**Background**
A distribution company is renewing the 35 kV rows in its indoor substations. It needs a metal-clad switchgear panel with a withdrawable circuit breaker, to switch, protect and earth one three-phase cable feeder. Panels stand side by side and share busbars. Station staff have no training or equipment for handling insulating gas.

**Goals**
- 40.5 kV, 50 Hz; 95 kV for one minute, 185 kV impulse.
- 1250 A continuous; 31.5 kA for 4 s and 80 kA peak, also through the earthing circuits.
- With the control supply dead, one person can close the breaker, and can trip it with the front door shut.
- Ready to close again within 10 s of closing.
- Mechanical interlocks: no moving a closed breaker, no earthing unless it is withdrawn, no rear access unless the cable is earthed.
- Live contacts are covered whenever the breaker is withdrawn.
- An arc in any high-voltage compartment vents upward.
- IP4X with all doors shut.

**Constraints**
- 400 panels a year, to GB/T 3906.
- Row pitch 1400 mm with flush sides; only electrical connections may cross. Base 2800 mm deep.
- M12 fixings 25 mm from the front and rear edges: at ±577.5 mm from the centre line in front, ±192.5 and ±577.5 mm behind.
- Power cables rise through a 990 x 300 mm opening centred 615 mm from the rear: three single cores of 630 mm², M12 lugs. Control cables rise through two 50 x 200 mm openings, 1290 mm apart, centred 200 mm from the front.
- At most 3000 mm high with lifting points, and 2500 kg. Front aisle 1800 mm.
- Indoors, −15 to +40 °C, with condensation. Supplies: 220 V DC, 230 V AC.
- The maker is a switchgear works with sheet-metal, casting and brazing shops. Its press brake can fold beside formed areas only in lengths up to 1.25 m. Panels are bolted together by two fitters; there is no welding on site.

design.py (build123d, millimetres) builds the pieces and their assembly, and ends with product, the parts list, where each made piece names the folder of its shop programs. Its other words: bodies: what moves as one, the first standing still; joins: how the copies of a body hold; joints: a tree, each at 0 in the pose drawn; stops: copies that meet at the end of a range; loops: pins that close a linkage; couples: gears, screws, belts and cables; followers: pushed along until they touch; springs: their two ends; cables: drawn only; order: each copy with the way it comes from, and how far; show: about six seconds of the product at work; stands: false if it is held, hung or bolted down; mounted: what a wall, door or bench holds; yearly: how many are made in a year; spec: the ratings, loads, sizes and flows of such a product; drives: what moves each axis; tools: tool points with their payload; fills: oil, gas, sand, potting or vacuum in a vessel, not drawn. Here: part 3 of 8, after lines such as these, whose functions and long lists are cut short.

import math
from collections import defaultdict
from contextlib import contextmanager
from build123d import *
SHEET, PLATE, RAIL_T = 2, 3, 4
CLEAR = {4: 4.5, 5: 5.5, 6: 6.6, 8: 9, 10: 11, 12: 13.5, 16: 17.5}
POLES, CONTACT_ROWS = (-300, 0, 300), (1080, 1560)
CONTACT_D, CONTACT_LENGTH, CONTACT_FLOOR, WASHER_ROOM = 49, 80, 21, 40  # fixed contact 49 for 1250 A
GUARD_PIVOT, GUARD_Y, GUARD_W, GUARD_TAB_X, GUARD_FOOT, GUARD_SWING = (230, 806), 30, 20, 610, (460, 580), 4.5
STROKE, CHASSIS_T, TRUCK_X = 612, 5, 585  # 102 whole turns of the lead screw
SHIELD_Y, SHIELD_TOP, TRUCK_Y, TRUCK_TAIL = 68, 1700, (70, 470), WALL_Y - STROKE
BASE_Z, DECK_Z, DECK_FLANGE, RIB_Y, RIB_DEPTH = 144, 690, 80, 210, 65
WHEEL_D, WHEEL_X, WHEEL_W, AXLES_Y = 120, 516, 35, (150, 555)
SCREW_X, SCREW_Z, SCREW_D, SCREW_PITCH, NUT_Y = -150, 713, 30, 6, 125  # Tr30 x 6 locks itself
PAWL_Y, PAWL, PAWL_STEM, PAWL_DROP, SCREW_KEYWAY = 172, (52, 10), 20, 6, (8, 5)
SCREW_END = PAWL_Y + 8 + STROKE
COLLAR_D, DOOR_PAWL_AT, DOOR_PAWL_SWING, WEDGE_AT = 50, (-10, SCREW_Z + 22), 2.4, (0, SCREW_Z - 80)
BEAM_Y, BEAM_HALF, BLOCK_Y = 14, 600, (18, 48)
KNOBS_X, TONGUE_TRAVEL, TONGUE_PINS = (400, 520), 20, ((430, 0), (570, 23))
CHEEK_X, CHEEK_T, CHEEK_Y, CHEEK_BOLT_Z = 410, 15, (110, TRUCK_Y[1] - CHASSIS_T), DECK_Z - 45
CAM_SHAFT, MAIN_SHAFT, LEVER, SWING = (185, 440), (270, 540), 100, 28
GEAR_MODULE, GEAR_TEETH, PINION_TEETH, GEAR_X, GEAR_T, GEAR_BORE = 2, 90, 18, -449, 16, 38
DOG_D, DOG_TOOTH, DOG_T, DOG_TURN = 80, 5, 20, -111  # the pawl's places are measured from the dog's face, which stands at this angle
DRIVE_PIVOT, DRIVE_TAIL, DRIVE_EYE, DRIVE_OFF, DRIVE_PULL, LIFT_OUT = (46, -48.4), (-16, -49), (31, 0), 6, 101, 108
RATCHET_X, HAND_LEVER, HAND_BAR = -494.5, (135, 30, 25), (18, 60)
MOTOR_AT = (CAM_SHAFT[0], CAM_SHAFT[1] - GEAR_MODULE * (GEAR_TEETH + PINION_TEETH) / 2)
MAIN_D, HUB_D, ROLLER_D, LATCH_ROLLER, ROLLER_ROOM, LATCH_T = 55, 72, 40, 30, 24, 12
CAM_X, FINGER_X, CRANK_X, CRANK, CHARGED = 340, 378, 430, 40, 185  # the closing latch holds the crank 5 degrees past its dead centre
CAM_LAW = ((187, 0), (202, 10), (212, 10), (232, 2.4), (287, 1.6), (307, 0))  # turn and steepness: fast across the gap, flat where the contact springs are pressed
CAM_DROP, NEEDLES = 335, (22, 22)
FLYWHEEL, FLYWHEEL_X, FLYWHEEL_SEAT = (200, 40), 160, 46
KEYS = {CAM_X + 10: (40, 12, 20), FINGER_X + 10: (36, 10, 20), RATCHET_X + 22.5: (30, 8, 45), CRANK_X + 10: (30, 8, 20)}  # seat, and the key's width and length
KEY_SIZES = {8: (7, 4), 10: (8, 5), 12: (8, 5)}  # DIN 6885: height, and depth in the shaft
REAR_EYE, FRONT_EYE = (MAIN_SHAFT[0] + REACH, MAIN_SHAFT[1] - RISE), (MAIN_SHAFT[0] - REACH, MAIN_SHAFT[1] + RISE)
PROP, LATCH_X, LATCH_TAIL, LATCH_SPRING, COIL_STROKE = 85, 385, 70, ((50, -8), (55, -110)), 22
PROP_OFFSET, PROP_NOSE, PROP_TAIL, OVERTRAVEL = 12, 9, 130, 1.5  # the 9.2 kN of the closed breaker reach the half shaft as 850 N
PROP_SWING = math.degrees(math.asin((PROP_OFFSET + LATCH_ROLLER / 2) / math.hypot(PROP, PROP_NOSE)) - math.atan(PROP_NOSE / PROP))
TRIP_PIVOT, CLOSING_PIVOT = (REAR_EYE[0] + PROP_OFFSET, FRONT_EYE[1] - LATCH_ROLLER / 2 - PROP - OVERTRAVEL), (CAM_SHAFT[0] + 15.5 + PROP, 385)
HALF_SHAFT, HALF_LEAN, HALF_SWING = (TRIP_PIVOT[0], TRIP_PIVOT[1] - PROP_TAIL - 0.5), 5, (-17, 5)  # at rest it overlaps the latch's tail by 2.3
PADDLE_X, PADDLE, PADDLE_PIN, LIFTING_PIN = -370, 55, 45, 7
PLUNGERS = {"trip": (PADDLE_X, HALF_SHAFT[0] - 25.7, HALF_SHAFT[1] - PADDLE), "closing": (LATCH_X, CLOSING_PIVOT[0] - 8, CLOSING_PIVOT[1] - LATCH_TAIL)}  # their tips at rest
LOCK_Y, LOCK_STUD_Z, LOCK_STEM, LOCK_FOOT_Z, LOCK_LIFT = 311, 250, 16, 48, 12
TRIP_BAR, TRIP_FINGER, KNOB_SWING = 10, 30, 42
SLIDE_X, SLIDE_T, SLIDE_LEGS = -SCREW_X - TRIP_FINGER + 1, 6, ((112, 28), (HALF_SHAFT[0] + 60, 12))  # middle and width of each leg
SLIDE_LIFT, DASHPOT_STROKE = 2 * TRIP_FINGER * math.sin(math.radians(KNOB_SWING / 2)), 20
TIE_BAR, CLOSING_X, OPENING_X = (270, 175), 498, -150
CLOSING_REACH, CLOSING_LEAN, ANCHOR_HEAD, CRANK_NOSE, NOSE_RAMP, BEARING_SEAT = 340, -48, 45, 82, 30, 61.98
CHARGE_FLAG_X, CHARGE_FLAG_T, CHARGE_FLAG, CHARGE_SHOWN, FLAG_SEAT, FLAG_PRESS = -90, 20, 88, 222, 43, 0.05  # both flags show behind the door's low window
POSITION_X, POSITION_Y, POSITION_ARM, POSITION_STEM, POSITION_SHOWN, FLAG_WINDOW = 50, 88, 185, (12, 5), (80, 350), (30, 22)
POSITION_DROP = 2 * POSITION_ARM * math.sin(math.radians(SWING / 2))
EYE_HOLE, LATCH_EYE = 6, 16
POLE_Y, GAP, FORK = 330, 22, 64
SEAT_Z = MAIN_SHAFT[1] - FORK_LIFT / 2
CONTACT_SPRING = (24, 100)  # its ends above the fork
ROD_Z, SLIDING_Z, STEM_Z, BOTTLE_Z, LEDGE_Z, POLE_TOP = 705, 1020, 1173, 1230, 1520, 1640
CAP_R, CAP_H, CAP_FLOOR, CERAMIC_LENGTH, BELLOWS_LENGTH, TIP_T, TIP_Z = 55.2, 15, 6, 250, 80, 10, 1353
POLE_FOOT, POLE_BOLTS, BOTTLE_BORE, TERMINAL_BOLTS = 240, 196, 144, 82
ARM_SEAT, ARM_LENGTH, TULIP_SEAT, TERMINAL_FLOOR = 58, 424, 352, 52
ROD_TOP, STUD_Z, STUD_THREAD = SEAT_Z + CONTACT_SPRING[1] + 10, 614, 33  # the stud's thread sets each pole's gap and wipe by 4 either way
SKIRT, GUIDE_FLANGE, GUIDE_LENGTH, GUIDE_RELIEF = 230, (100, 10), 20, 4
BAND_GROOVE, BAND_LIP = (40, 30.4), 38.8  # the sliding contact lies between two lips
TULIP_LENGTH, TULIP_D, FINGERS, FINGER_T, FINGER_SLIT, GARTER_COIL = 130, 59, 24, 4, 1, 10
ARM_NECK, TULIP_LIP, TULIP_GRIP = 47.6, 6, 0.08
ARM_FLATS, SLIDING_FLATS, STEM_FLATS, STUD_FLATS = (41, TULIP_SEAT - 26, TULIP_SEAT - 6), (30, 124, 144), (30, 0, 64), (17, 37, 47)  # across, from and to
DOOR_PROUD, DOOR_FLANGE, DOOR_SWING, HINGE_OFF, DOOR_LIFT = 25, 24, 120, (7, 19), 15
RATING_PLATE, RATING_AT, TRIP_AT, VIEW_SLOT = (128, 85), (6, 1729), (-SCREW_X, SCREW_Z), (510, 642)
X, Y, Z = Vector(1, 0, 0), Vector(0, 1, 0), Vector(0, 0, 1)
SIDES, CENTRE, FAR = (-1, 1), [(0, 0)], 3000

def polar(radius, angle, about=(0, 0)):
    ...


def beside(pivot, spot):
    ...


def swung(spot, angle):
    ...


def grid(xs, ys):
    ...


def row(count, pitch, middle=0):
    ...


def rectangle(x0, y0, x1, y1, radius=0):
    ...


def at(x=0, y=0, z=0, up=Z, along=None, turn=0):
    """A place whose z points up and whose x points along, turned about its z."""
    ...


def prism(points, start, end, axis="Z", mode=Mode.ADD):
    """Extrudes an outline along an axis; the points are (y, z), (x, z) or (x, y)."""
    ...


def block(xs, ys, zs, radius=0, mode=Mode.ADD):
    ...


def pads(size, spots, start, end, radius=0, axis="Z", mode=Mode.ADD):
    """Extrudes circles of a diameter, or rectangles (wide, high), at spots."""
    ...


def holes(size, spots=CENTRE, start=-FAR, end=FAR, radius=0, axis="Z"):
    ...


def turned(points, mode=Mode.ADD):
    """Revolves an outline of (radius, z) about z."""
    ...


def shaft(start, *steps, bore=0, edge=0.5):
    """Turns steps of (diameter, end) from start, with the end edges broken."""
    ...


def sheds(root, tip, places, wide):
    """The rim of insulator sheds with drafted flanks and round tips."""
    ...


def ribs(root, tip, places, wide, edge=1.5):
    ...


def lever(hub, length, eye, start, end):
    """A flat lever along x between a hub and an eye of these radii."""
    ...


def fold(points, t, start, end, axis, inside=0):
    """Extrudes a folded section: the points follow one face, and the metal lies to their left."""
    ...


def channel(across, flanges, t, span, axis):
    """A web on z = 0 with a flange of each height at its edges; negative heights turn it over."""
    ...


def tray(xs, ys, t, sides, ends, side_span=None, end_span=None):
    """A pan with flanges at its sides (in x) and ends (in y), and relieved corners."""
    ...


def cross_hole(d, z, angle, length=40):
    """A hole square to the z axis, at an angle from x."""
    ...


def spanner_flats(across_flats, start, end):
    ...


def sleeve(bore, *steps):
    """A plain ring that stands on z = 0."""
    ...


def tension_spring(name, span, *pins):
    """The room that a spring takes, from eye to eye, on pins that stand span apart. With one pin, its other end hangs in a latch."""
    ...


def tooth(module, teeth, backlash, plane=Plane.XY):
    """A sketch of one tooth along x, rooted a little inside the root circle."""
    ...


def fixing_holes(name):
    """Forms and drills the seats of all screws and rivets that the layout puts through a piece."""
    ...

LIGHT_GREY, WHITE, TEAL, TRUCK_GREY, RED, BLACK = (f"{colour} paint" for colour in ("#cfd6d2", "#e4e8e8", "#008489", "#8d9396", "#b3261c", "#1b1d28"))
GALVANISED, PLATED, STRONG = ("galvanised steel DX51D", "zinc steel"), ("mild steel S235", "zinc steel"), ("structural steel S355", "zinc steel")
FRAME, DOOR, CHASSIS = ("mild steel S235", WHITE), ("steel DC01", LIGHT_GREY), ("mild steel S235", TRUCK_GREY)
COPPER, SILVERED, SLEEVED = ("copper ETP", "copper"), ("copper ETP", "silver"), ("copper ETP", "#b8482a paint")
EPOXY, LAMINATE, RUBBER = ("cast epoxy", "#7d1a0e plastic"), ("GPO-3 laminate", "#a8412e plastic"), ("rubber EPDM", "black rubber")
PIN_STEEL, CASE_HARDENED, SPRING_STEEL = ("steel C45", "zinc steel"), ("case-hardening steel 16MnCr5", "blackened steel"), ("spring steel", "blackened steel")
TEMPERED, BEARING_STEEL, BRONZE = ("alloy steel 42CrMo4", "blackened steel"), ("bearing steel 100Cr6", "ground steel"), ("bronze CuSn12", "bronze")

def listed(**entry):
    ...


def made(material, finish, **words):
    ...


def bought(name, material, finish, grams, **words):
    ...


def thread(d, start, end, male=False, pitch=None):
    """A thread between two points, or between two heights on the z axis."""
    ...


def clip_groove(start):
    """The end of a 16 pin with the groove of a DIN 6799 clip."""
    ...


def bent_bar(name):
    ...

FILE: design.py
@made("steel DC01", "#5c6366 paint")
def make_truck_shield():
    lean = math.radians(15)
    slot = (CAM_SHAFT[0] - SHIELD_Y) * math.tan(lean) + HAND_LEVER[1] / 2 / math.cos(lean)
    with BuildPart() as shield:
        tray(row(2, 2 * (TRUCK_X + CHASSIS_T + 2 * SHEET)), (BASE_Z - 50, SHIELD_TOP), SHEET, (-50, -50), (0, -50), (760, SHIELD_TOP - 5), row(2, 2 * TRUCK_X - 2))
        holes(44, [(SCREW_X, SCREW_Z)], -3, 1)
        holes((HAND_LEVER[2] + 2, 2 * slot), [(RATCHET_X + 8, CAM_SHAFT[1])])
        holes(20.5, [(x, z) for x, _, z in PLUNGERS.values()] + [TRIP_AT], -3, 1)
        charged = (CHARGE_FLAG_X + CHARGE_FLAG_T / 2, round(polar(CHARGE_FLAG, CHARGE_SHOWN, CAM_SHAFT)[1]))
        holes(FLAG_WINDOW, [charged, POSITION_SHOWN, beside(POSITION_SHOWN, (0, -round(POSITION_DROP)))], radius=3)
        holes(16, [(12.5 - TRUCK_X, SCREW_Z + 38)], -3, 1)
        holes((50.4, 25.4), [(0, 300)])
        fixing_holes("Truck shield")
    return shield.part


@bought("bow handle 160 centres, M8", "aluminium", "black paint", 140)
def make_truck_handle():
    with BuildPart() as handle:
        prism([(-88, 0), (-72, 0), (-72, 34, 8), (72, 34, 8), (72, 0), (88, 0), (88, 48, 20), (-88, 48, 20)], -8, 8, "X")
        fixing_holes("Truck handle")
    return handle.part


@bought("operation counter 220 V DC 2 W, six digits, flanged case 50 x 25", "PC V0", "black plastic", 60)
def make_operation_counter():
    with BuildPart() as counter:
        pads((80, 32), CENTRE, 0, 2, 2)
        pads((50, 25), CENTRE, -40, 0)
        holes((36, 10), CENTRE, 1, 2)
        fixing_holes("Operation counter")
    return counter.part


@made("structural steel S355", TRUCK_GREY)
def make_stub_axle():
    seat = TRUCK_X - WHEEL_X
    with BuildPart() as axle:
        shaft(-CHASSIS_T, (25, 0), (35, seat - WHEEL_W), (24.95, seat + 0.1), (23.9, seat + 1.6), (24.95, seat + 4))
    return axle.part


@made(*PIN_STEEL)
def make_wheel():
    with BuildPart() as wheel:
        shaft(0, (WHEEL_D, WHEEL_W), bore=31.97, edge=2)
    return wheel.part


@bought("sintered bush 25 x 32 x 35", "sintered bronze", "bronze", 74)
def make_wheel_bush():
    return sleeve(25, (32, WHEEL_W))


@bought("plain retaining ring 23.9/31 x 1.2", *SPRING_STEEL, 2.8)
def make_wheel_circlip():
    with BuildPart() as ring:
        shaft(0, (31, 1.2), bore=23.9, edge=0)
        holes((10, 4), [(14, 0)])
    return ring.part


@made("copper CuCr1Zr", "silver")
def make_earth_shoe():
    """A leaf under the base, bent 3 further than it sits: it slides on the earth rail with 300 N."""
    with BuildPart() as shoe:
        bent_bar("Earth shoe")
    return shoe.part


@made(*BRONZE, threads=[thread(SCREW_D, (0, -25, 0), (0, 25, 0), pitch=SCREW_PITCH)])
def make_lead_nut():
    with BuildPart() as nut:
        block((-40, 40), (-25, 25), (DECK_Z - SCREW_Z, DECK_Z - SCREW_Z + 50))
        holes(SCREW_D, axis="Y")
        fixing_holes("Lead nut")
    return nut.part


@made("steel C45", "blackened steel", threads=[thread(SCREW_D, BLOCK_Y[1] + 20, SCREW_END, male=True, pitch=SCREW_PITCH)])
def make_lead_screw():
    with BuildPart() as screw:
        shaft(-4, (19.95, BLOCK_Y[1] + 10), (SCREW_D, SCREW_END), edge=0)
        pads((14, 14), CENTRE, -20, -4, 2)  # square for the racking crank
        holes(6, [(0, 2)], axis="Y")
        holes((SCREW_KEYWAY[0], STROKE + 40), [(0, PAWL_Y + STROKE / 2)], -SCREW_D, SCREW_KEYWAY[1] - SCREW_D / 2, SCREW_KEYWAY[0] / 2, "Y")  # for the racking pawl
        fixing_holes("Lead screw")
    return screw.part


THRUST_BEARING = "banded axial ball bearing 20/35, 10 high"


@bought(THRUST_BEARING, *BEARING_STEEL, 24)
def make_thrust_race():
    return sleeve(21, (35, 7))


@bought(THRUST_BEARING, *BEARING_STEEL, 15)
def make_thrust_washer():
    return sleeve(20, (34, 3))


@made(*BRONZE)
def make_screw_block():
    with BuildPart() as bearing:
        pads((100, 50), CENTRE, 0, BLOCK_Y[1] - BLOCK_Y[0])
        holes(20)
        fixing_holes("Screw block")
    return bearing.part


@made(*PLATED)
def make_screw_stop():
    with BuildPart() as washer:
        pads(40, CENTRE, 0, 6)
        fixing_holes("Screw stop")
    return washer.part


@made(*STRONG)
def make_screw_collar():
    with BuildPart() as collar:
        pads(COLLAR_D, CENTRE, -6, 6)
        with PolarLocations(COLLAR_D / 2, 6, 90):  # for the door pawl
            Box(10, 9, 12, mode=Mode.SUBTRACT)
        holes(20)
        holes(6, axis="Y")
    return collar.part


@made(*PLATED)
def make_door_pawl():
    """The wedge of the shut door holds it up by its tail; with the door open it lies in the collar, and the truck can't be racked."""
    x, tip, edge, foot = SCREW_X - DOOR_PAWL_AT[0], SCREW_Z + COLLAR_D / 2 + 1 - DOOR_PAWL_AT[1], WEDGE_AT[0] - DOOR_PAWL_AT[0], WEDGE_AT[1] - DOOR_PAWL_AT[1] - 10
    with BuildPart() as pawl:
        prism([(-edge, foot, 4), (edge, foot, 4), (edge, 0), (0, 14), (-35, 26, 20), (x - 8, 26, 6), (x - 8, 10), (x - 4, 10), (x - 4, tip, 1), (x + 4, tip, 1), (x + 4, 10),
               (-40, 10, 10), (-edge, -5)], 0, 8)
        pads(30, CENTRE, 0, 8)
        holes(16.2)
    return pawl.part


@made("mild steel S235", LIGHT_GREY)
def make_door_wedge():
    with BuildPart() as wedge:
        prism([(80, PLATE - DOOR_PROUD), (80, -14), (18, 12, 3), (8, 12, 2), (0, 0, 10), (0, PLATE - DOOR_PROUD)], -3, 3)
    return wedge.part


@made(*PLATED)
def make_crank_guard():
    """A see-saw on the drive beam. While the port slide is up, its blade lies on the lead screw's square and keeps the crank off; the collar backs it.

    Its foot outweighs the blade, and the ramp of its tab rides up the slide's toe when the truck is pushed into an earthed panel."""
    (x, z), half = GUARD_PIVOT, GUARD_W / 2
    notch = swung((SCREW_X - x, SCREW_Z - z), -GUARD_SWING)
    jog, tab, front = round(notch[0]) + 18, GUARD_TAB_X - x, GUARD_Y + 20
    with BuildPart() as guard:
        fold([(tab, -75), (tab, 0), (jog + PLATE, 0), (jog + PLATE, front), (jog - 38, front)], PLATE, notch[1], 50, "Y")
        block((jog - 50, tab - PLATE), (half, FAR), (-FAR, FAR), mode=Mode.SUBTRACT)
        block((jog - 1, FAR), (-FAR, -half), (-FAR, front - 15), mode=Mode.SUBTRACT)
        for scrap in ([(half, 1), (half, -15), (half + 35, -76), (60, -76), (60, 1)], [(-half, -15), (35 - half, -76), (-half - 1, -76), (-half - 1, -15)]):
            prism(scrap, tab - 10, tab + 1, "X", Mode.SUBTRACT)
        block([end - x for end in GUARD_FOOT], (SCREW_Z + 40 - z, 0), (-PLATE, 0), 3)
        holes(21, [notch])
        holes(10.2)
    return guard.part


@made(*PLATED)
def make_guard_post():
    with BuildPart() as post:
        block((-20, 20), (SCREW_Z + 40 - GUARD_PIVOT[1], 15), (-10, 0))
        fixing_holes("Guard post")
    return post.part


@made(*PLATED)
def make_drive_beam():
    with BuildPart() as beam:
        channel((-40, 40), (BEAM_Y - SHIELD_Y,) * 2, RAIL_T, (-BEAM_HALF, BEAM_HALF), "X")
        holes(36, [(SCREW_X, 0)])
        holes(16.2, [(TRIP_AT[0], 0)])
        holes(12.2, [(DOOR_PAWL_AT[0], DOOR_PAWL_AT[1] - SCREW_Z)])
        holes((TONGUE_TRAVEL + 12, 12.3), [(side * (x - TONGUE_TRAVEL / 2), 0) for side in SIDES for x in KNOBS_X], radius=6.15)
        holes(6, [(side * TONGUE_PINS[1][0], TONGUE_PINS[1][1]) for side in SIDES])
        fixing_holes("Drive beam")
    return beam.part


@made(*PLATED, threads=[thread(8, (x, 0, 5), (x, 0, -5)) for x in KNOBS_X])
def make_lock_tongue():
    with BuildPart() as tongue:
        prism([(385, -15, 3), (630, -15), (638, -9), (638, 9), (630, 15), (385, 15, 3)], -5, 5)
        holes(8, grid(KNOBS_X, [0]))
        holes(6, TONGUE_PINS[:1])
    return tongue.part


@made("free-cutting steel 11SMnPb30", "zinc steel", threads=[thread(8, -2.5, -10, male=True)])
def make_tongue_knob():
    with BuildPart() as knob:
        shaft(-10, (8, -2.5), (6.2, 0), (12, RAIL_T + 0.3), (25, 30))
    return knob.part


@made(*SPRING_STEEL)
def make_tongue_spring():
    return tension_spring("Tongue spring", math.dist(*TONGUE_PINS), 6, 6)


@made(*FRAME)
def make_tongue_keeper():
    """Its flange stops the drawn-in tongue, and with it the truck, at the test position; let go, the tongue springs into the window."""
    face = BEAM_Y + RAIL_T + 10 - SHEET
    with BuildPart() as keeper:
        fold([(-18, face), (0, face), (0, 0), (56, 0)], RAIL_T, -40, 40, "Y")
        block((-RAIL_T - 1, RAIL_T + 1), row(2, 31), (face - 10.6, face + 2 * RAIL_T), mode=Mode.SUBTRACT)
    return keeper.part


@made(*STRONG)
def make_racking_pawl():
    """It stands on a lever of the main shaft. As the breaker starts to close, its tooth drops into the lead screw's keyway and locks the crank."""
    half, stem, tip = PAWL[0] / 2, PAWL_STEM / 2, SCREW_Z + SCREW_D / 2 - SCREW_KEYWAY[1] + PAWL_DROP
    rim = [(stem, FRONT_EYE[1] + 18, 2), (stem, DECK_Z - 50, 4), (half, DECK_Z - 30, 4), (half, tip + 22, 8)]
    with BuildPart() as pawl:
        prism(rim + [(-x, z, r) for x, z, r in rim[::-1]], *row(2, PAWL[1]))
        block(row(2, SCREW_D + 1), (DECK_Z, tip + 7), row(2, PAWL[1]), 3, Mode.SUBTRACT)
        block(row(2, SCREW_KEYWAY[0] - 0.6), (tip, tip + 8), row(2, PAWL[1]))
    return pawl.part


@made(*PLATED)
def make_lock_rod():
    """Between test and service the lock rail lifts it behind the closing latch's tail, so that the spring can't be let go."""
    rim = [(LOCK_STEM / 2, LOCK_FOOT_Z, 7), (LOCK_STEM / 2, 190, 4), (16, 205, 4), (16, CLOSING_PIVOT[1] - LATCH_TAIL - 17.5, 1)]
    with BuildPart() as rod:
        prism(rim + [(-y, z, r) for y, z, r in rim[::-1]], 0, LATCH_T)
        holes((16.3, 16.3 + LOCK_LIFT + 2), [(0, LOCK_STUD_Z - LOCK_LIFT / 2 - 1.15)], radius=8.15)
    return rod.part


@bought("knurled knob 44 with a neck, blind brass thread M10", "bakelite", "black plastic", 80, threads=[thread(10, -2, -22)])
def make_trip_knob():
    """The emergency trip stands out through the door; it trips clockwise, the way its thread tightens."""
    with BuildPart() as knob:
        shaft(-DOOR_PROUD - 22, (44, -15), (22, -2), edge=2)
        holes(10, CENTRE, -22, 0)
    return knob.part


@made("mild steel S235", "blackened steel", threads=[thread(10, -5, -19, male=True)])
def make_trip_spindle():
    """It turns the square bar on which the truck's trip finger slides."""
    back = BEAM_Y + RAIL_T + 0.1
    with BuildPart() as spindle:
        shaft(-19, (10, -5), (7.7, -2), (22, BEAM_Y - 0.1), (15.95, back), *clip_groove(back))
    return spindle.part


@made("mild steel S235", "blackened steel")
def make_trip_bar():
    with BuildPart() as bar:
        pads((TRIP_BAR, TRIP_BAR), CENTRE, clip_groove(BEAM_Y + RAIL_T + 0.1)[1][1], SLIDE_LEGS[0][0] + STROKE + 30)
    return bar.part


@made(*CHASSIS)
def make_finger_housing():
    with BuildPart() as housing:
        pads((20, 40), [(0, 20)], -15, 15, 3.5, "X")
        holes((14, 34), [(0, 20)], radius=0.5, axis="X")
        holes(14.5, [(0, SCREW_Z - DECK_Z)], axis="Y")
    return housing.part


@made(*PLATED)
def make_trip_finger():
    """Its two toes meet the floor of the housing at the ends of the knob's turn."""
    toes = [polar((SCREW_Z - DECK_Z - 6) / math.cos(math.radians(30)), side * (30 + KNOB_SWING / 2) - 90) for side in SIDES]
    with BuildPart() as finger:
        pads(24, CENTRE, -6, 6)
        block((0, TRIP_FINGER), (-3.5, 3.5), (-6, 6))
        pads(12, [(TRIP_FINGER, 0)], -6, 6)
        prism([*toes, (0, 10)], -6, 6)
        pads(6, toes, -6, 6)
        holes((TRIP_BAR + 0.3, TRIP_BAR + 0.3))
    return finger.part


@made(*PLATED)
def make_trip_slide():
    """The finger lifts it by its window, and its rear leg turns the half shaft; its weight brings the knob back."""
    (front, wide), (rear, narrow) = SLIDE_LEGS
    faces, window = row(2, SLIDE_T), SCREW_Z - SLIDE_LIFT / 2 - 0.5
    with BuildPart() as slide:
        block(row(2, wide, front), (BASE_Z - 40, window + 20), faces, 3)
        block(row(2, narrow, rear), (BASE_Z - 40, HALF_SHAFT[1] - 14.2), faces, 5.5)
        block((front, rear), (235, 260), faces)
        holes((16, 37), [(front, window - 12)])
    return slide.part

# ---------------------------------------------------------------- Spring mechanism

def cheek(pivot):
    (front, rear), top = CHEEK_Y, DECK_Z - CHASSIS_T
    prism([(front, BASE_Z), (rear, BASE_Z), (rear, top, 8), (front, top)], 0, CHEEK_T)
    holes(BEARING_SEAT, [CAM_SHAFT, MAIN_SHAFT])
    holes(25, [pivot])
    holes(10, [beside(pivot, LATCH_SPRING[1])])
    holes(12, [HALF_SHAFT])


@made(*PLATED)
def make_motor_cheek():
    with BuildPart() as plate:
        cheek(TRIP_PIVOT)
        holes(40, [MOTOR_AT])
        holes(12, [polar(LIFT_OUT, 0, CAM_SHAFT)])
        holes(10, [beside(HALF_SHAFT, LATCH_SPRING[1])])
        fixing_holes("Motor cheek")
    return plate.part


@made(*PLATED)
def make_spring_cheek():
    with BuildPart() as plate:
        cheek(CLOSING_PIVOT)
        holes(25, [(LOCK_Y, LOCK_STUD_Z)])
        holes(30.2, [polar(CLOSING_REACH, CLOSING_LEAN, CAM_SHAFT)])
        fixing_holes("Spring cheek")
    return plate.part


@made(*PIN_STEEL)
def make_tie_bar():
    with BuildPart() as bar:
        pads(25, CENTRE, -CHEEK_X, CHEEK_X)
        fixing_holes("Tie bar")
    return bar.part


DASHPOT = "oil dashpot 150 J, stroke 20, sprung, block 50 x 50 x 110 with a stop face"


@bought(DASHPOT, "steel", "blackened steel", 1700)
def make_dashpot_case():
    with BuildPart() as case:
        pads((50, 50), CENTRE, -110, 0, 3)
        holes(14.1, CENTRE, -50, 0)
        fixing_holes("Dashpot case")
    return case.part


@bought(DASHPOT, "steel", "ground steel", 60)
def make_dashpot_plunger():
    with BuildPart() as plunger:
        shaft(-48, (14, 3))
    return plunger.part


@bought("flanged needle roller 30 x 47 x 17 with inner ring", *BEARING_STEEL, 125)  # carries the eye of the closing spring
def make_spring_roller():
    return sleeve(29.98, (53, 1.5), (47, 15.5), (53, 17))


@listed(bought="BEARING 6206")
def make_bearing_inner_ring():
    return sleeve(30, (40.2, 16))


@listed(bought="BEARING 6206")
def make_bearing_outer_ring():
    return sleeve(40.6, (62, 16))


BACKSTOP = "sprag backstop with ball bearing 30 x 62 x 16, 138 N m"  # holds the cam shaft against the spring between strokes of the hand lever


@bought(BACKSTOP, *BEARING_STEEL, 70)
def make_backstop_inner_ring():
    return sleeve(29.99, (42, 16))


@bought(BACKSTOP, *BEARING_STEEL, 130)
def make_backstop_outer_ring():
    return sleeve(42.2, (62, 16))


@made(*TEMPERED)
def make_cam_shaft():
    with BuildPart() as spindle:
        shaft(RATCHET_X - 8, (30.01, -CHEEK_X), (38, 10 - CHEEK_X), (FLAG_SEAT - 1, CHARGE_FLAG_X - 2), (FLAG_SEAT, CHARGE_FLAG_X + CHARGE_FLAG_T),
              (FLYWHEEL_SEAT - 1, FLYWHEEL_X - 2), (FLYWHEEL_SEAT + 0.06, FLYWHEEL_X + FLYWHEEL[1]), (49, CAM_X), (40.05, CAM_X + 28), (39, FINGER_X),
              (36.05, FINGER_X + 27), (35, CHEEK_X), (30.01, CRANK_X + 22))
        for z, (d, wide, length) in KEYS.items():
            holes((wide, length + wide), [(0, z)], d / 2 - KEY_SIZES[wide][1], d, wide / 2, "X")
    return spindle.part


def make_shaft_key(wide, length):
    with BuildPart() as key:
        pads((length, wide), CENTRE, 0, KEY_SIZES[wide][0])
    return key.part


def keyed_bore(d, wide=8, deep=3.3):
    holes(d)
    block((0, d / 2 + deep), (-wide / 2, wide / 2), (-FAR, FAR), mode=Mode.SUBTRACT)


def cam_rise(turn):
    """The area under the cam law up to a turn."""
    area = 0
    for (start, first), (end, last) in zip(CAM_LAW, CAM_LAW[1:]):
        run = min(max(turn, start), end) - start
        area += run * (first + (last - first) * run / (end - start) / 2)
    return area


def cam_flank():
    """The cam's rise: it swings the roller lever through its arc. The contacts touch at 0.5 m/s, and the spring outweighs its load at every angle."""
    def roller(turn):
        lift = cam_rise(turn) / cam_rise(CAM_DROP)
        return (Vector(*polar(LEVER, -90 + SWING * (lift - 0.5), MAIN_SHAFT)) - Vector(*CAM_SHAFT)).rotate(Axis.Z, -turn)

    return [roller(turn) - Z.cross(roller(turn + 0.1) - roller(turn - 0.1)).normalized() * (ROLLER_D / 2) for turn in range(CAM_LAW[0][0], CAM_LAW[-1][0] + 1, 5)]


@made(*CASE_HARDENED)
def make_closing_cam():
    flank = cam_flank()
    foot, crest, dwell = flank[0], flank[-1], CAM_DROP - CAM_LAW[-1][0]
    tip = crest.rotate(Axis.Z, -dwell)
    heel = (tip.normalized() * foot.length).rotate(Axis.Z, -5)
    with BuildPart() as cam:
        with BuildSketch():
            with BuildLine():
                Spline(*flank)
                ThreePointArc(crest, crest.rotate(Axis.Z, -dwell / 2), tip)
                Line(tip, heel)
                ThreePointArc(heel, foot.rotate(Axis.Z, 90), foot)
            make_face()
        extrude(amount=20)
        fillet(cam.edges().filter_by(Axis.Z).sort_by_distance(heel)[0], 8)
        fillet(cam.edges().filter_by(Axis.Z).sort_by_distance(tip)[0], 3)
        keyed_bore(40, 12)
    return cam.part


@made(*CASE_HARDENED)
def make_stop_finger():
    with BuildPart() as finger:
        pads(64, CENTRE, 0, 20)
        prism([(*Vector(x, y).rotate(Axis.Z, 270 - CHARGED).to_tuple()[:2], r) for x, y, r in rectangle(0, -15, 62, 15, 2)], 0, 20)
        keyed_bore(36, 10)
    return finger.part


@made(*PLATED)
def make_flywheel():
    """Steadies the closing stroke and carries the cam on past its drop, so that the breaker is free to trip."""
    with BuildPart() as wheel:
        shaft(0, FLYWHEEL, bore=FLYWHEEL_SEAT, edge=1)
    return wheel.part


@made("mild steel S235", "#e3c414 paint")
def make_charge_flag():
    with BuildPart() as flag:
        lever(42, CHARGE_FLAG, 12, 0, CHARGE_FLAG_T)
        holes(FLAG_SEAT - FLAG_PRESS)
    return flag.part


@made(*STRONG)
def make_spring_crank():
    """The ramp on its nose presses the charged switch between 182 degrees and the latch, past the dead centre."""
    ramp = 24 * math.tan(math.radians(NOSE_RAMP))
    with BuildPart() as crank:
        with BuildSketch():
            SlotCenterPoint(polar(CRANK / 2, CLOSING_LEAN), (0, 0), 60)
        extrude(amount=20)
        prism([(-18, 0), (-18, ramp / 2 - CRANK_NOSE, 6), (-6, -CRANK_NOSE, 2), (18, ramp - CRANK_NOSE, 6), (18, 0)], 0, 20)
        holes(30.2, [polar(CRANK, CLOSING_LEAN)])
        keyed_bore(29.98)
    return crank.part


@made(*STRONG)
def make_closing_pin():
    with BuildPart() as pin:
        shaft(0, (30, 100), edge=1)
    return pin.part


@made(*STRONG)
def make_spring_anchor():
    """The closing spring's fixed eye is lifted over its head, and lies in its neck."""
    neck = row(2, 16, CLOSING_X - CHEEK_X)
    with BuildPart() as pin:
        shaft(0, (30, CHEEK_T), (ANCHOR_HEAD, neck[0]), (30, neck[1]), (ANCHOR_HEAD, neck[1] + 8), edge=1)
    return pin.part


@made(*SPRING_STEEL)  # 1290 to 4790 N over a stroke of 80 give 243 J; the contact springs and the opening spring take 123 J
def make_closing_spring():
    return tension_spring("Closing spring", CLOSING_REACH - CRANK, ANCHOR_HEAD, 53)


@made(*SPRING_STEEL)
def make_opening_spring():
    return tension_spring("Opening spring", math.dist(REAR_EYE, TIE_BAR), 25, 16)


def spur_gear(teeth, wide):
    pads(GEAR_MODULE * (teeth - 2.5), CENTRE, 0, wide)
    one = extrude(tooth(GEAR_MODULE, teeth, 0.1), wide, dir=Z, mode=Mode.PRIVATE)
    with PolarLocations(0, teeth):
        add(one)


PAWL_PIVOT, PAWL_EYE = swung(DRIVE_PIVOT, DOG_TURN), swung(beside(DRIVE_PIVOT, DRIVE_EYE), DOG_TURN)
PAWL_ANCHOR = polar(math.dist(*LATCH_SPRING), DOG_TURN + DRIVE_PULL, PAWL_EYE)


@made("steel C45", "blackened steel")
def make_charging_gear():
    """It runs loose on the cam shaft, and drives it through its pawl."""
    with BuildPart() as gear:
        spur_gear(GEAR_TEETH, GEAR_T)
        holes(GEAR_BORE)
        holes(20, [PAWL_PIVOT])
        holes(10, [PAWL_ANCHOR])
    return gear.part


@made(*BRONZE)
def make_gear_bush():
    return sleeve(30.08, (GEAR_BORE + 0.05, GEAR_T), (41, -GEAR_X - CHEEK_X - 16.2))


@made(*CASE_HARDENED)
def make_drive_dog():
    """The pawl pushes the face of its one tooth; the back is a ramp, so the spring can run ahead of the motor."""
    r = DOG_D / 2
    tooth_rim = [(0, 0, 0), (r + DOG_TOOTH, 0, 0.5), (r + DOG_TOOTH, 6, 10), (*polar(r - 1, 40), 0)]
    with BuildPart() as dog:
        pads(DOG_D, CENTRE, 0, DOG_T)
        prism([(*swung((x, y), DOG_TURN), radius) for x, y, radius in tooth_rim], 0, DOG_T)
        keyed_bore(29.98)
    return dog.part


@made(*CASE_HARDENED)
def make_drive_pawl():
    """Past the dead centre a pin in the cheek meets its tail and lifts it off the dog: from 184 degrees the motor runs free."""
    heel, nose, (x, y) = DOG_D / 2 - DRIVE_PIVOT[0], -DRIVE_PIVOT[1] - 0.4, DRIVE_TAIL
    with BuildPart() as pawl:
        prism([(heel, nose, 0.5), (heel, 18, 10), (-16, 8, 12), (-16, -10, 20), (x - 4.9, y), (x + 4, y - 2.8), (13, -8, 4), (DRIVE_EYE[0] + 8, -8, 8), (DRIVE_EYE[0] + 8, 8, 8),
               (14, 8, 3), (2, nose, 2)], 0, LATCH_T)
        pads(10, [DRIVE_TAIL], 0, LATCH_T)
        holes(16)
        holes(EYE_HOLE, [DRIVE_EYE])
    return pawl.part


@made(*TEMPERED)
def make_pawl_stud():
    with BuildPart() as stud:
        shaft(-GEAR_T, (20.04, 0), (28, DRIVE_OFF - 0.1), (15.95, DRIVE_OFF + LATCH_T + 0.1), *clip_groove(DRIVE_OFF + LATCH_T + 0.1))
    return stud.part


@made(*TEMPERED)
def make_charging_pinion():
    with BuildPart() as pinion:
        spur_gear(PINION_TEETH, 20)
        keyed_bore(16, 5, 2.3)
    return pinion.part


SPRAG_BEARING = "sprag bearing 30 x 62 x 16 with keyway"


@bought(SPRAG_BEARING, *BEARING_STEEL, 70)
def make_ratchet_inner_ring():
    with BuildPart() as ring:
        shaft(0, (44, 16))
        keyed_bore(30)
    return ring.part


@bought(SPRAG_BEARING, *BEARING_STEEL, 130)
def make_ratchet_outer_ring():
    return sleeve(44.2, (62, 16))


@made(*PLATED)
def make_charging_lever():
    length, wide, t = HAND_LEVER
    with BuildPart() as arm:
        pads(90, CENTRE, 0, t)
        block((0, length), row(2, wide), (0, t))
        holes(61.97)
        holes(HAND_BAR[0], [(0, t / 2)], length - HAND_BAR[1], length, axis="X")  # takes the hand bar: 270 N at 500
    return arm.part


GEAR_MOTOR = "DC gear motor 220 V 310 W, 40 rpm, 50 N m"


@bought(GEAR_MOTOR, "steel", "black paint", 6300)
def make_motor_case():
    with BuildPart() as case:
        pads((90, 90), CENTRE, 0, 90, 6)
        shaft(-6, (39.95, 0), (80, 240), edge=1)
        pads((40, 24), [(0, -48)], 170, 220, 3)
        holes(16.1, CENTRE, -6, 30)
        fixing_holes("Motor case")
    return case.part


@bought(GEAR_MOTOR, "steel", "steel", 115)
def make_motor_shaft():
    with BuildPart() as spindle:
        shaft(-42, (16.02, 30))
        pads((4.96, 18), [(0, -31)], 5, 10, 2.48, "X")
    return spindle.part


@made(*STRONG)
def make_main_shaft():
    with BuildPart() as spindle:
        shaft(-CHEEK_X - 17, (30.01, -CHEEK_X), (38, 3 - CHEEK_X), (MAIN_D, CHEEK_X - 3), (38, CHEEK_X), (30.01, CHEEK_X + 17))
    return spindle.part


@made(*STRONG)
def make_shaft_lever():
    with BuildPart() as arm:
        lever(HUB_D / 2, LEVER, 18, 0, 8)
        holes(MAIN_D + 0.2)
        holes(16, [(LEVER, 0)])
    return arm.part


@made(*STRONG)
def make_latch_lever():
    """One arm carries the roller for the trip latch, the other that for the dashpot."""
    arm = make_shaft_lever()
    with BuildPart() as crank:
        add([arm, arm.rotate(Axis.Z, 90)])
    return crank.part


@made(*STRONG)
def make_pole_fork():
    with BuildPart() as fork:
        pads(HUB_D, CENTRE, 0, 8)
        block((0, FORK), (-9, 9), (0, 8))
        pads(32, [(FORK, 0)], 0, 8)
        holes(MAIN_D + 0.2)
    return fork.part


@made(*PLATED)
def make_position_arm():
    with BuildPart() as arm:
        pads(HUB_D, CENTRE, 0, RAIL_T)
        prism([(0, -12), (POSITION_ARM, -4), (POSITION_ARM, 4), (0, 12)], 0, RAIL_T)
        pads(16, [(POSITION_ARM, 0)], 0, RAIL_T)
        holes(MAIN_D + 0.2)
    return arm.part


@made("aluminium 5052-H32", "aluminium")
def make_position_flag():
    """The position arm's round tooth drives it both ways; its tab stands in the shield's upper window while the breaker is open, and in the lower one while it is closed."""
    (wide, t), eye, (x, z) = POSITION_STEM, MAIN_SHAFT[1] + POSITION_DROP / 2, POSITION_SHOWN
    with BuildPart() as flag:
        block(row(2, wide), (BASE_Z - 20, DECK_Z + POSITION_DROP + 15), row(2, t), 4)
        pads((18, 36), [(0, eye)], *row(2, t), 3)
        block((0, x - POSITION_X + FLAG_WINDOW[0] / 2 + 5), row(2, FLAG_WINDOW[1] + 18, z), row(2, t), 3)
        holes((RAIL_T + 2, 16.6), [(0, eye)])
    return flag.part


@made(*BEARING_STEEL)
def make_cam_roller():
    return sleeve(NEEDLES[0], (ROLLER_D, ROLLER_ROOM - 0.4))


@made(*BEARING_STEEL)
def make_latch_roller():
    return sleeve(NEEDLES[0], (LATCH_ROLLER, ROLLER_ROOM - 0.4))


@bought("drawn cup needle bearing HK1622, greased", *BEARING_STEEL, 24)
def make_needle_bearing():
    return sleeve(16.02, (NEEDLES[0] + 0.03, NEEDLES[1]))


@made(*PIN_STEEL)
def make_lever_pin():
    with BuildPart() as pin:
        shaft(-4, (22, 0), (15.95, 60), *clip_groove(60))
    return pin.part


@made(*CASE_HARDENED)
def make_roller_pin():
    with BuildPart() as pin:
        shaft(-4, (22, 0), (15.98, ROLLER_ROOM + 16), *clip_groove(ROLLER_ROOM + 16))
    return pin.part


def latch_hub(tail=0):
    """The hub, the arm of the return spring, and the tail that a coil strikes."""
    pads(36, CENTRE, 0, LATCH_T)
    if tail:
        block((-8, 8), (-tail - 16, 0), (0, LATCH_T), 3)
    prism([(0, -16), (58, -16, 8), (58, 0, 8), (0, 0)], 0, LATCH_T)
    holes(16)
    holes(EYE_HOLE, LATCH_SPRING[:1])


@made(*CASE_HARDENED)
def make_trip_latch():
    """The roller holds it aside until the breaker is closed. Then it props the roller, off centre, for as long as the half shaft bars its tail."""
    flank = -PROP_NOSE - (PROP - 30) * math.tan(math.radians(PROP_SWING))
    with BuildPart() as latch:
        prism([(0, 16), (flank, 30, 8), (-PROP_NOSE, PROP, 1), (-38, PROP, 12), (-48, 20, 20), (-20, -20, 30), (-42, -PROP_TAIL), (-8, -PROP_TAIL), (-8, 20 - PROP_TAIL, 20), (12, -10)],
              0, LATCH_T)
        pads(2 * PROP_TAIL, CENTRE, 0, LATCH_T, mode=Mode.INTERSECT)
        latch_hub()
    return latch.part


@made(*SPRING_STEEL)
def make_prop_spring():
    return tension_spring("Prop spring", math.dist(swung(LATCH_SPRING[0], PROP_SWING), LATCH_SPRING[1]), 10)


@made(*TEMPERED)
def make_half_shaft():
    """Turned by 17 degrees, it lets the latch's tail through its notch: 2.8 N m with its spring, or 51 N at the trip coil."""
    with BuildPart() as spindle:
        shaft(-CHEEK_X - CHEEK_T, (11.95, 0.1 - CHEEK_X), (15.98, CHEEK_X - 0.1), (11.95, CHEEK_X + CHEEK_T))
        block((-10, 10), (0, 10), row(2, LATCH_T + 4, -LATCH_X), mode=Mode.SUBTRACT)
        cross_hole(6, PADDLE_X, PADDLE_PIN + HALF_LEAN)
        cross_hole(6, SLIDE_X, LIFTING_PIN + HALF_LEAN)
    return spindle.part


@made(*PLATED)
def make_trip_paddle():
    with BuildPart() as paddle:
        latch_hub(PADDLE)
        cross_hole(6, LATCH_T / 2, PADDLE_PIN)
    return paddle.part


@made(*SPRING_STEEL)  # turns the half shaft back behind the latch while the cam dwells
def make_paddle_spring():
    return tension_spring("Paddle spring", math.dist(*LATCH_SPRING), 10)


@made(*PLATED)
def make_coil_spacer():
    with BuildPart() as spacer:
        pads((60, 40), CENTRE, 0, LATCH_X + PADDLE_X, 3)
        fixing_holes("Coil spacer")
    return spacer.part


@made(*CASE_HARDENED)
def make_closing_latch():
    with BuildPart() as latch:
        block((-PROP, 0), (-8, 8), (0, LATCH_T), 7)
        latch_hub(LATCH_TAIL)
    return latch.part


@made(*CASE_HARDENED)
def make_latch_stud():
    shoulder = CHEEK_X - LATCH_X - LATCH_T / 2
    with BuildPart() as stud:
        shaft(-CHEEK_T, (25.04, 0), (32, shoulder - 0.1), (15.95, shoulder + LATCH_T + 0.1), *clip_groove(shoulder + LATCH_T + 0.1))
    return stud.part


@made(*SPRING_STEEL)
def make_latch_spring():
    return tension_spring("Latch spring", math.dist(*LATCH_SPRING), 10)


SOLENOID = "release solenoid 220 V DC 0.96 A, stroke 22, sprung, short duty"


@bought(SOLENOID, "steel", "black paint", 480)
def make_coil_case():
    with BuildPart() as case:
        pads((50, 40), CENTRE, -72, -12, 2)
        holes(10.1)
        fixing_holes("Coil case")
    return case.part


@bought(SOLENOID, "steel", "steel", 65, threads=[thread(6, -100, -110, male=True)])
def make_coil_plunger():
    with BuildPart() as plunger:
        turned([(0, -110), (3, -110), (3, -100), (5, -100), (5, -12), (8, -12), (8, -9), (5, -9), (5, 0, 4), (0, 0)])
    return plunger.part


def button_rod(name):
    """Carries a push on the shield to the coil's plunger."""
    length = PLUNGERS[name][1] - 100 - SHIELD_Y + 24
    shaft(0, (12, length - 34), (20, length))
    fixing_holes(f"{name.capitalize()} rod")


@made("aluminium 6061-T6", RED)
def make_trip_rod():
    with BuildPart() as rod:
        button_rod("trip")
    return rod.part


@made("aluminium 6061-T6", "#1f8a3c paint")
def make_closing_rod():
    with BuildPart() as rod:
        button_rod("closing")
    return rod.part


LIMIT_SWITCH = "snap-action limit switch 31 x 50 x 25 with a dome plunger and blow-out magnets, 1 NC 1 NO, 220 V DC 2 A"
AUXILIARY_SWITCH = "breaker auxiliary switch with a dome plunger, 8 NC 8 NO, 220 V DC 2.5 A"


def switch_case(name, length):
    block((-15.5, length - 15.5), (-70, -20), (0, 25), 2)
    holes(10.1, [(0, 12.5)], -46, 0, axis="Y")
    fixing_holes(name)


def switch_plunger():
    with BuildPart() as plunger:
        pads(10, [(0, 12.5)], -40, 0, axis="Y")
        fillet(plunger.edges().sort_by(Axis.Y)[-1], 4)
    return plunger.part


@bought(LIMIT_SWITCH, "PA6-GF30", "red plastic", 70)
def make_limit_switch_body():
    with BuildPart() as case:
        switch_case("Limit switch body", 31)
    return case.part


@bought(LIMIT_SWITCH, "stainless steel", "steel", 22)
def make_limit_switch_plunger():
    return switch_plunger()


@bought(AUXILIARY_SWITCH, "PA6-GF30", "dark grey plastic", 390)
def make_auxiliary_switch_body():
    with BuildPart() as case:
        pads((8, 46), grid(row(8, 9, 58), [-45]), 25, 55)
        switch_case("Auxiliary switch body", 110)
    return case.part


@bought(AUXILIARY_SWITCH, "stainless steel", "steel", 22)
def make_auxiliary_switch_plunger():
    return switch_plunger()


# ---------------------------------------------------------------- Poles and vacuum interrupters

ROD_FLATS = (46, CONTACT_SPRING[1], ROD_TOP - SEAT_Z)


@made(*PIN_STEEL, threads=[thread(16, -20, -36, male=True)])
def make_push_rod():
    """Turned by the flats of its collar, it screws along the drive stud."""
    with BuildPart() as rod:
        shaft(-36, (16, -20), (13, -16.2), (19.95, CONTACT_SPRING[1] - 34), (24.5, CONTACT_SPRING[1]), (50, ROD_TOP - SEAT_Z))
        spanner_flats(*ROD_FLATS)
        fixing_holes("Push rod")
    return rod.part


@made(*PIN_STEEL, threads=[thread(16, STUD_THREAD, 0, male=True)])
def make_drive_stud():
    """Its grooved head is cast into the insulating rod."""
    head = ROD_Z - STUD_Z
    with BuildPart() as stud:
        shaft(0, (16, STUD_THREAD), (13, STUD_THREAD + 4), (19.95, head), (28, head + 10), (20, head + 20), (28, head + 30), edge=1)
        spanner_flats(*STUD_FLATS)
    return stud.part


@bought("die spring heavy duty, hole 50, rod 25, 89 long, 200 N/mm", "spring steel", "red paint", 560)  # 4200 N on the closed contacts
def make_contact_spring():
    return sleeve(25, (50, CONTACT_SPRING[1] - CONTACT_SPRING[0]))


@made(*TEMPERED)
def make_spring_seat():
    with BuildPart() as seat:
        shaft(-16.2, (29, 16), (55, CONTACT_SPRING[0]), (24.5, CONTACT_SPRING[0] + 10), bore=20)
    return seat.part


@made(*TEMPERED, threads=[thread(16, 0, 20)])
def make_pull_nut():
    with BuildPart() as nut:
        shaft(0, (55, 20), bore=16)
        holes(6, grid([0], row(2, 40)))
    return nut.part


ROD_INSERTS = [at(z=SLIDING_Z - ROD_Z)]


@made(*EPOXY)
def make_insulating_rod():
    """Its creepage is 20 mm a kV."""
    length, stud = SLIDING_Z - ROD_Z, make_drive_stud()
    with BuildPart() as rod:
        turned([(0, 0), (25, 0, 3), (25, 36), (19, 38), *ribs(19, 45, row(11, 22, length / 2), 10), (19, length - 38), (25, length - 36), (25, length, 3), (0, length)])
        add(Pos(0, 0, STUD_Z - ROD_Z) * stud, mode=Mode.SUBTRACT)
        insert_pockets(16, ROD_INSERTS)
    return rod.part


@made("copper CuCr1Zr", "silver", threads=[thread(16, -4, -22, male=True), thread(16, STEM_Z - SLIDING_Z + 4, STEM_Z - SLIDING_Z + 22, male=True)])
def make_sliding_stem():
    top = STEM_Z - SLIDING_Z
    with BuildPart() as stem:
        shaft(-22, (16, -4), (13, 0), (35.95, top), (13, top + 4), (16, top + 22))
        spanner_flats(*SLIDING_FLATS)
    return stem.part


@made("copper OFHC", "copper")
def make_moving_stem():
    disc = BOTTLE_Z + CAP_FLOOR + BELLOWS_LENGTH - STEM_Z
    with BuildPart() as stem:
        shaft(0, (35.9, disc), (60, disc + 4), (36, TIP_Z - STEM_Z))
        spanner_flats(*STEM_FLATS)  # they slide in the stem guide, so that no torque reaches the bellows
        fixing_holes("Moving stem")
    return stem.part


@made("copper OFHC", "copper")
def make_fixed_stem():
    with BuildPart() as stem:
        shaft(0, (60, LEDGE_Z - BOTTLE_Z - 2 * CAP_H - CERAMIC_LENGTH), (39.9, LEDGE_Z - TIP_Z - 2 * TIP_T - GAP))
        fixing_holes("Fixed stem")
    return stem.part


@made("copper-chromium contact", "copper")
def make_arcing_contact():
    with BuildPart() as contact:
        turned([(0, 0), (38, 0, 3), (38, TIP_T, 3), (0, TIP_T)])
        with PolarLocations(0, 4):  # the slots drive the arc round the rim
            with Locations((24, 21)):
                Box(40, 3, 3 * TIP_T, mode=Mode.SUBTRACT)
    return contact.part


@made("stainless steel 316L", "stainless steel")
def make_bellows():
    return sleeve(40, (56, BELLOWS_LENGTH))


@made("copper OFHC", "copper")
def make_interrupter_cap():
    """Only its thin, soft lip is brazed to the ceramic, and gives as it cools."""
    with BuildPart() as cap:
        turned([(20, 0), (CAP_R, 0, 3), (CAP_R, CAP_H), (CAP_R - 1.2, CAP_H), (CAP_R - 1.2, CAP_FLOOR, 1), (27, CAP_FLOOR), (27, 4), (20, 4)])  # relieved inside the bellows' rim
    return cap.part


@made("ceramic Al2O3", "white")
def make_interrupter_ceramic():
    middle = CERAMIC_LENGTH / 2
    with BuildPart() as tube:
        turned([(54, 0), (61, 0), (61, CERAMIC_LENGTH), (54, CERAMIC_LENGTH), (54, middle), (51, middle), (51, middle - 10), (54, middle - 13)])
    return tube.part


@made("copper OFHC", "copper")
def make_vapour_shield():
    return sleeve(98, (100, 130))


@made("copper OFHC", "copper")
def make_shield_ring():  # hangs the shield on the ceramic's ledge, 1 clear of it all round
    return sleeve(100.1, (107, 0.5))


def guide_blank():
    with BuildPart() as guide:
        shaft(-GUIDE_LENGTH, (60, -GUIDE_FLANGE[1]), (GUIDE_FLANGE[0], 0), (39.95, 4), bore=20, edge=0.3)
        holes(36.5, CENTRE, -GUIDE_RELIEF)
    return guide.part


@made("phenolic laminate", "#6b4423 plastic")
def make_stem_guide():
    """It is bonded to the bottle's cap, and keeps the moving stem from turning."""
    blank = guide_blank()
    with BuildPart() as guide:
        add(blank)
        holes((STEM_FLATS[0] + 0.1, 36.1), CENTRE, -GUIDE_LENGTH, -GUIDE_RELIEF / 2, 8)
    return guide.part


@made("silicone", "#9c3020 rubber")
def make_interrupter_jacket():
    """Moulded over the ceramic, both caps and the stem guide's rim, it fills the pole tube's bore: no air lies across the open interrupter."""
    (wide, low), high, top = GUIDE_FLANGE, 2 * CAP_H + CERAMIC_LENGTH, LEDGE_Z - BOTTLE_Z
    with BuildPart() as jacket:
        turned([(wide / 2, -low), (tube_bore(BOTTLE_Z - low), -low), (tube_bore(LEDGE_Z), top), (30, top), (30, high), (CAP_R, high, 3), (CAP_R, high - CAP_H), (61, high - CAP_H),
                (61, CAP_H), (CAP_R, CAP_H), (CAP_R, 0, 3), (wide / 2, 0)])
    return jacket.part


def tube_bore(z):
    """The radius of the pole tube's drafted bore round the bottle."""
    return BOTTLE_BORE / 2 - 2 * (LEDGE_Z - z) / (LEDGE_Z - CONTACT_ROWS[0] - 90)


@made(*SILVERED, threads=[thread(24, (0, ARM_SEAT, 0), (0, ARM_SEAT - 26, 0), pitch=2)])
def make_lower_terminal():
    with BuildPart() as terminal:
        turned([(BAND_LIP / 2, -32), (65, -32, 5), (65, 32, 5), (BAND_LIP / 2, 32)])
        holes(BAND_GROOVE[0], CENTRE, *row(2, BAND_GROOVE[1]))
        arm_seat()
    return terminal.part


@made(*SILVERED, threads=[thread(24, (0, ARM_SEAT, 0), (0, ARM_SEAT - 26, 0), pitch=2)])
def make_upper_terminal():
    foot = LEDGE_Z - CONTACT_ROWS[1]
    with BuildPart() as terminal:
        turned([(CLEAR[16] / 2, foot), (90, foot, 2), (90, foot + 12, 2), (65, foot + 12, 1), (65, 32, 5), (WASHER_ROOM / 2, 32),
                (WASHER_ROOM / 2, foot + TERMINAL_FLOOR), (CLEAR[16] / 2, foot + TERMINAL_FLOOR)])
        arm_seat()
        fixing_holes("Upper terminal")
    return terminal.part


def arm_seat():
    holes(50, CENTRE, ARM_SEAT, 70, axis="Y")
    holes(24, CENTRE, ARM_SEAT - 26, ARM_SEAT, axis="Y")
    holes(22, CENTRE, ARM_SEAT - 30, ARM_SEAT, axis="Y")


@bought("louvred sliding contact band 36, 1600 A", "beryllium copper", "silver", 45)
def make_contact_band():
    with BuildPart() as band:
        shaft(0, (BAND_GROOVE[0], 30), bore=36, edge=0)
        block(row(2, 4), (0, FAR), (-FAR, FAR), mode=Mode.SUBTRACT)  # the strip is curled up to go in
    return band.part


LEDGE_INSERTS = [at(*polar(TERMINAL_BOLTS, 30 + 120 * k), LEDGE_Z - DECK_Z) for k in range(3)]


@made(*EPOXY)
def make_pole_tube():
    """A skirt hangs inside its foot, so that the creepage from the lower terminal to the deck is 20 mm a kV."""
    lower, upper, ledge, top = (z - DECK_Z for z in (*CONTACT_ROWS, LEDGE_Z, POLE_TOP))
    with BuildPart() as tube:
        pads((POLE_FOOT, POLE_FOOT), CENTRE, 0, 25, 20)
        turned([(0, 0), (92, 0), *sheds(92, 117, row(6, 44, 185), 14), (92, lower + 60), (85, lower + 72), *sheds(85, 110, row(7, 44, 615), 14),
                (85, ledge - 55, 10), (108, ledge - 30, 10), (108, top), (0, top)])
        pads(110, grid([0], (lower, upper)), 0, 125, axis="Y")
        turned([(0, 0), (78, 0), (73, lower - 44, 5), (62, lower - 44, 5), (59, lower - 32 - SKIRT, 3), (52, lower - 32 - SKIRT, 3), (49, lower - 32), (0, lower - 32)], Mode.SUBTRACT)
        turned([(0, lower - 32), (65, lower - 32, 5), (65, lower + 32, 5), (0, lower + 32)], Mode.SUBTRACT)
        turned([(0, lower + 32), (52, lower + 32), (BOTTLE_BORE / 2 - 2, lower + 90), (BOTTLE_BORE / 2, ledge), (91, ledge), (93, top), (0, top)], Mode.SUBTRACT)
        holes(50, grid([0], (lower, upper)), 0, FAR, axis="Y")
        holes(76.4, grid([0], (lower, upper)), 100, FAR, axis="Y")
        insert_pockets(8, LEDGE_INSERTS)
        fixing_holes("Pole tube")
    return tube.part


@made(*EPOXY)
def make_pole_cap():
    with BuildPart() as cap:
        turned([(0, 12), (80, 12, 5), (82, -14), (92, -14), (92.8, 0), (108, 0), (107, 26, 16), (0, 26)])
    return cap.part


@made(*SILVERED, threads=[thread(24, -4, -22, male=True, pitch=2)])
def make_contact_arm():
    with BuildPart() as arm:
        shaft(-22, (24, -4), (21, 0), (CONTACT_D, TULIP_SEAT - 0.5), (ARM_NECK, TULIP_SEAT + TULIP_LIP + 0.5), (CONTACT_D, ARM_LENGTH))
        turned([(CONTACT_D / 2 - 1.5, ARM_LENGTH), (CONTACT_D / 2 + 1.5, ARM_LENGTH - 8), (CONTACT_D / 2 + 1.5, ARM_LENGTH)], Mode.SUBTRACT)  # spreads the tulip's lips
        spanner_flats(*ARM_FLATS)
    return arm.part


@made(*EPOXY)
def make_arm_sleeve():
    start, end = 100 - ARM_SEAT, TULIP_SEAT - 6
    with BuildPart() as tube:
        turned([(CONTACT_D / 2 + 0.1, start), (38, start), *sheds(38, 50, row(6, 44, 220), 12), (38, end, 5), (CONTACT_D / 2 + 0.1, end)])
    return tube.part


GARTERS, BEAD_R = row(2, TULIP_LENGTH - GARTER_COIL - 4, TULIP_LENGTH / 2), (CONTACT_D - TULIP_GRIP) / 2
TULIP_BORE = [((ARM_NECK - TULIP_GRIP) / 2, 0), ((ARM_NECK - TULIP_GRIP) / 2, TULIP_LIP), (TULIP_D / 2 - FINGER_T, TULIP_LIP), (TULIP_D / 2 - FINGER_T, TULIP_LENGTH - 18),
              (BEAD_R, TULIP_LENGTH - 8), (BEAD_R, TULIP_LENGTH - 5), (BEAD_R + 3, TULIP_LENGTH)]


def tulip_blank():
    rim = GARTER_COIL + 4
    with BuildPart() as cage:
        shaft(0, (TULIP_D + 4, rim), (TULIP_D, TULIP_LENGTH - rim), (TULIP_D + 4, TULIP_LENGTH))
        turned([(0, 0), *TULIP_BORE, (0, TULIP_LENGTH)], Mode.SUBTRACT)
        for z in GARTERS:
            turned(rectangle(TULIP_D / 2, z - GARTER_COIL / 2, TULIP_D, z + GARTER_COIL / 2), Mode.SUBTRACT)
    return cage.part
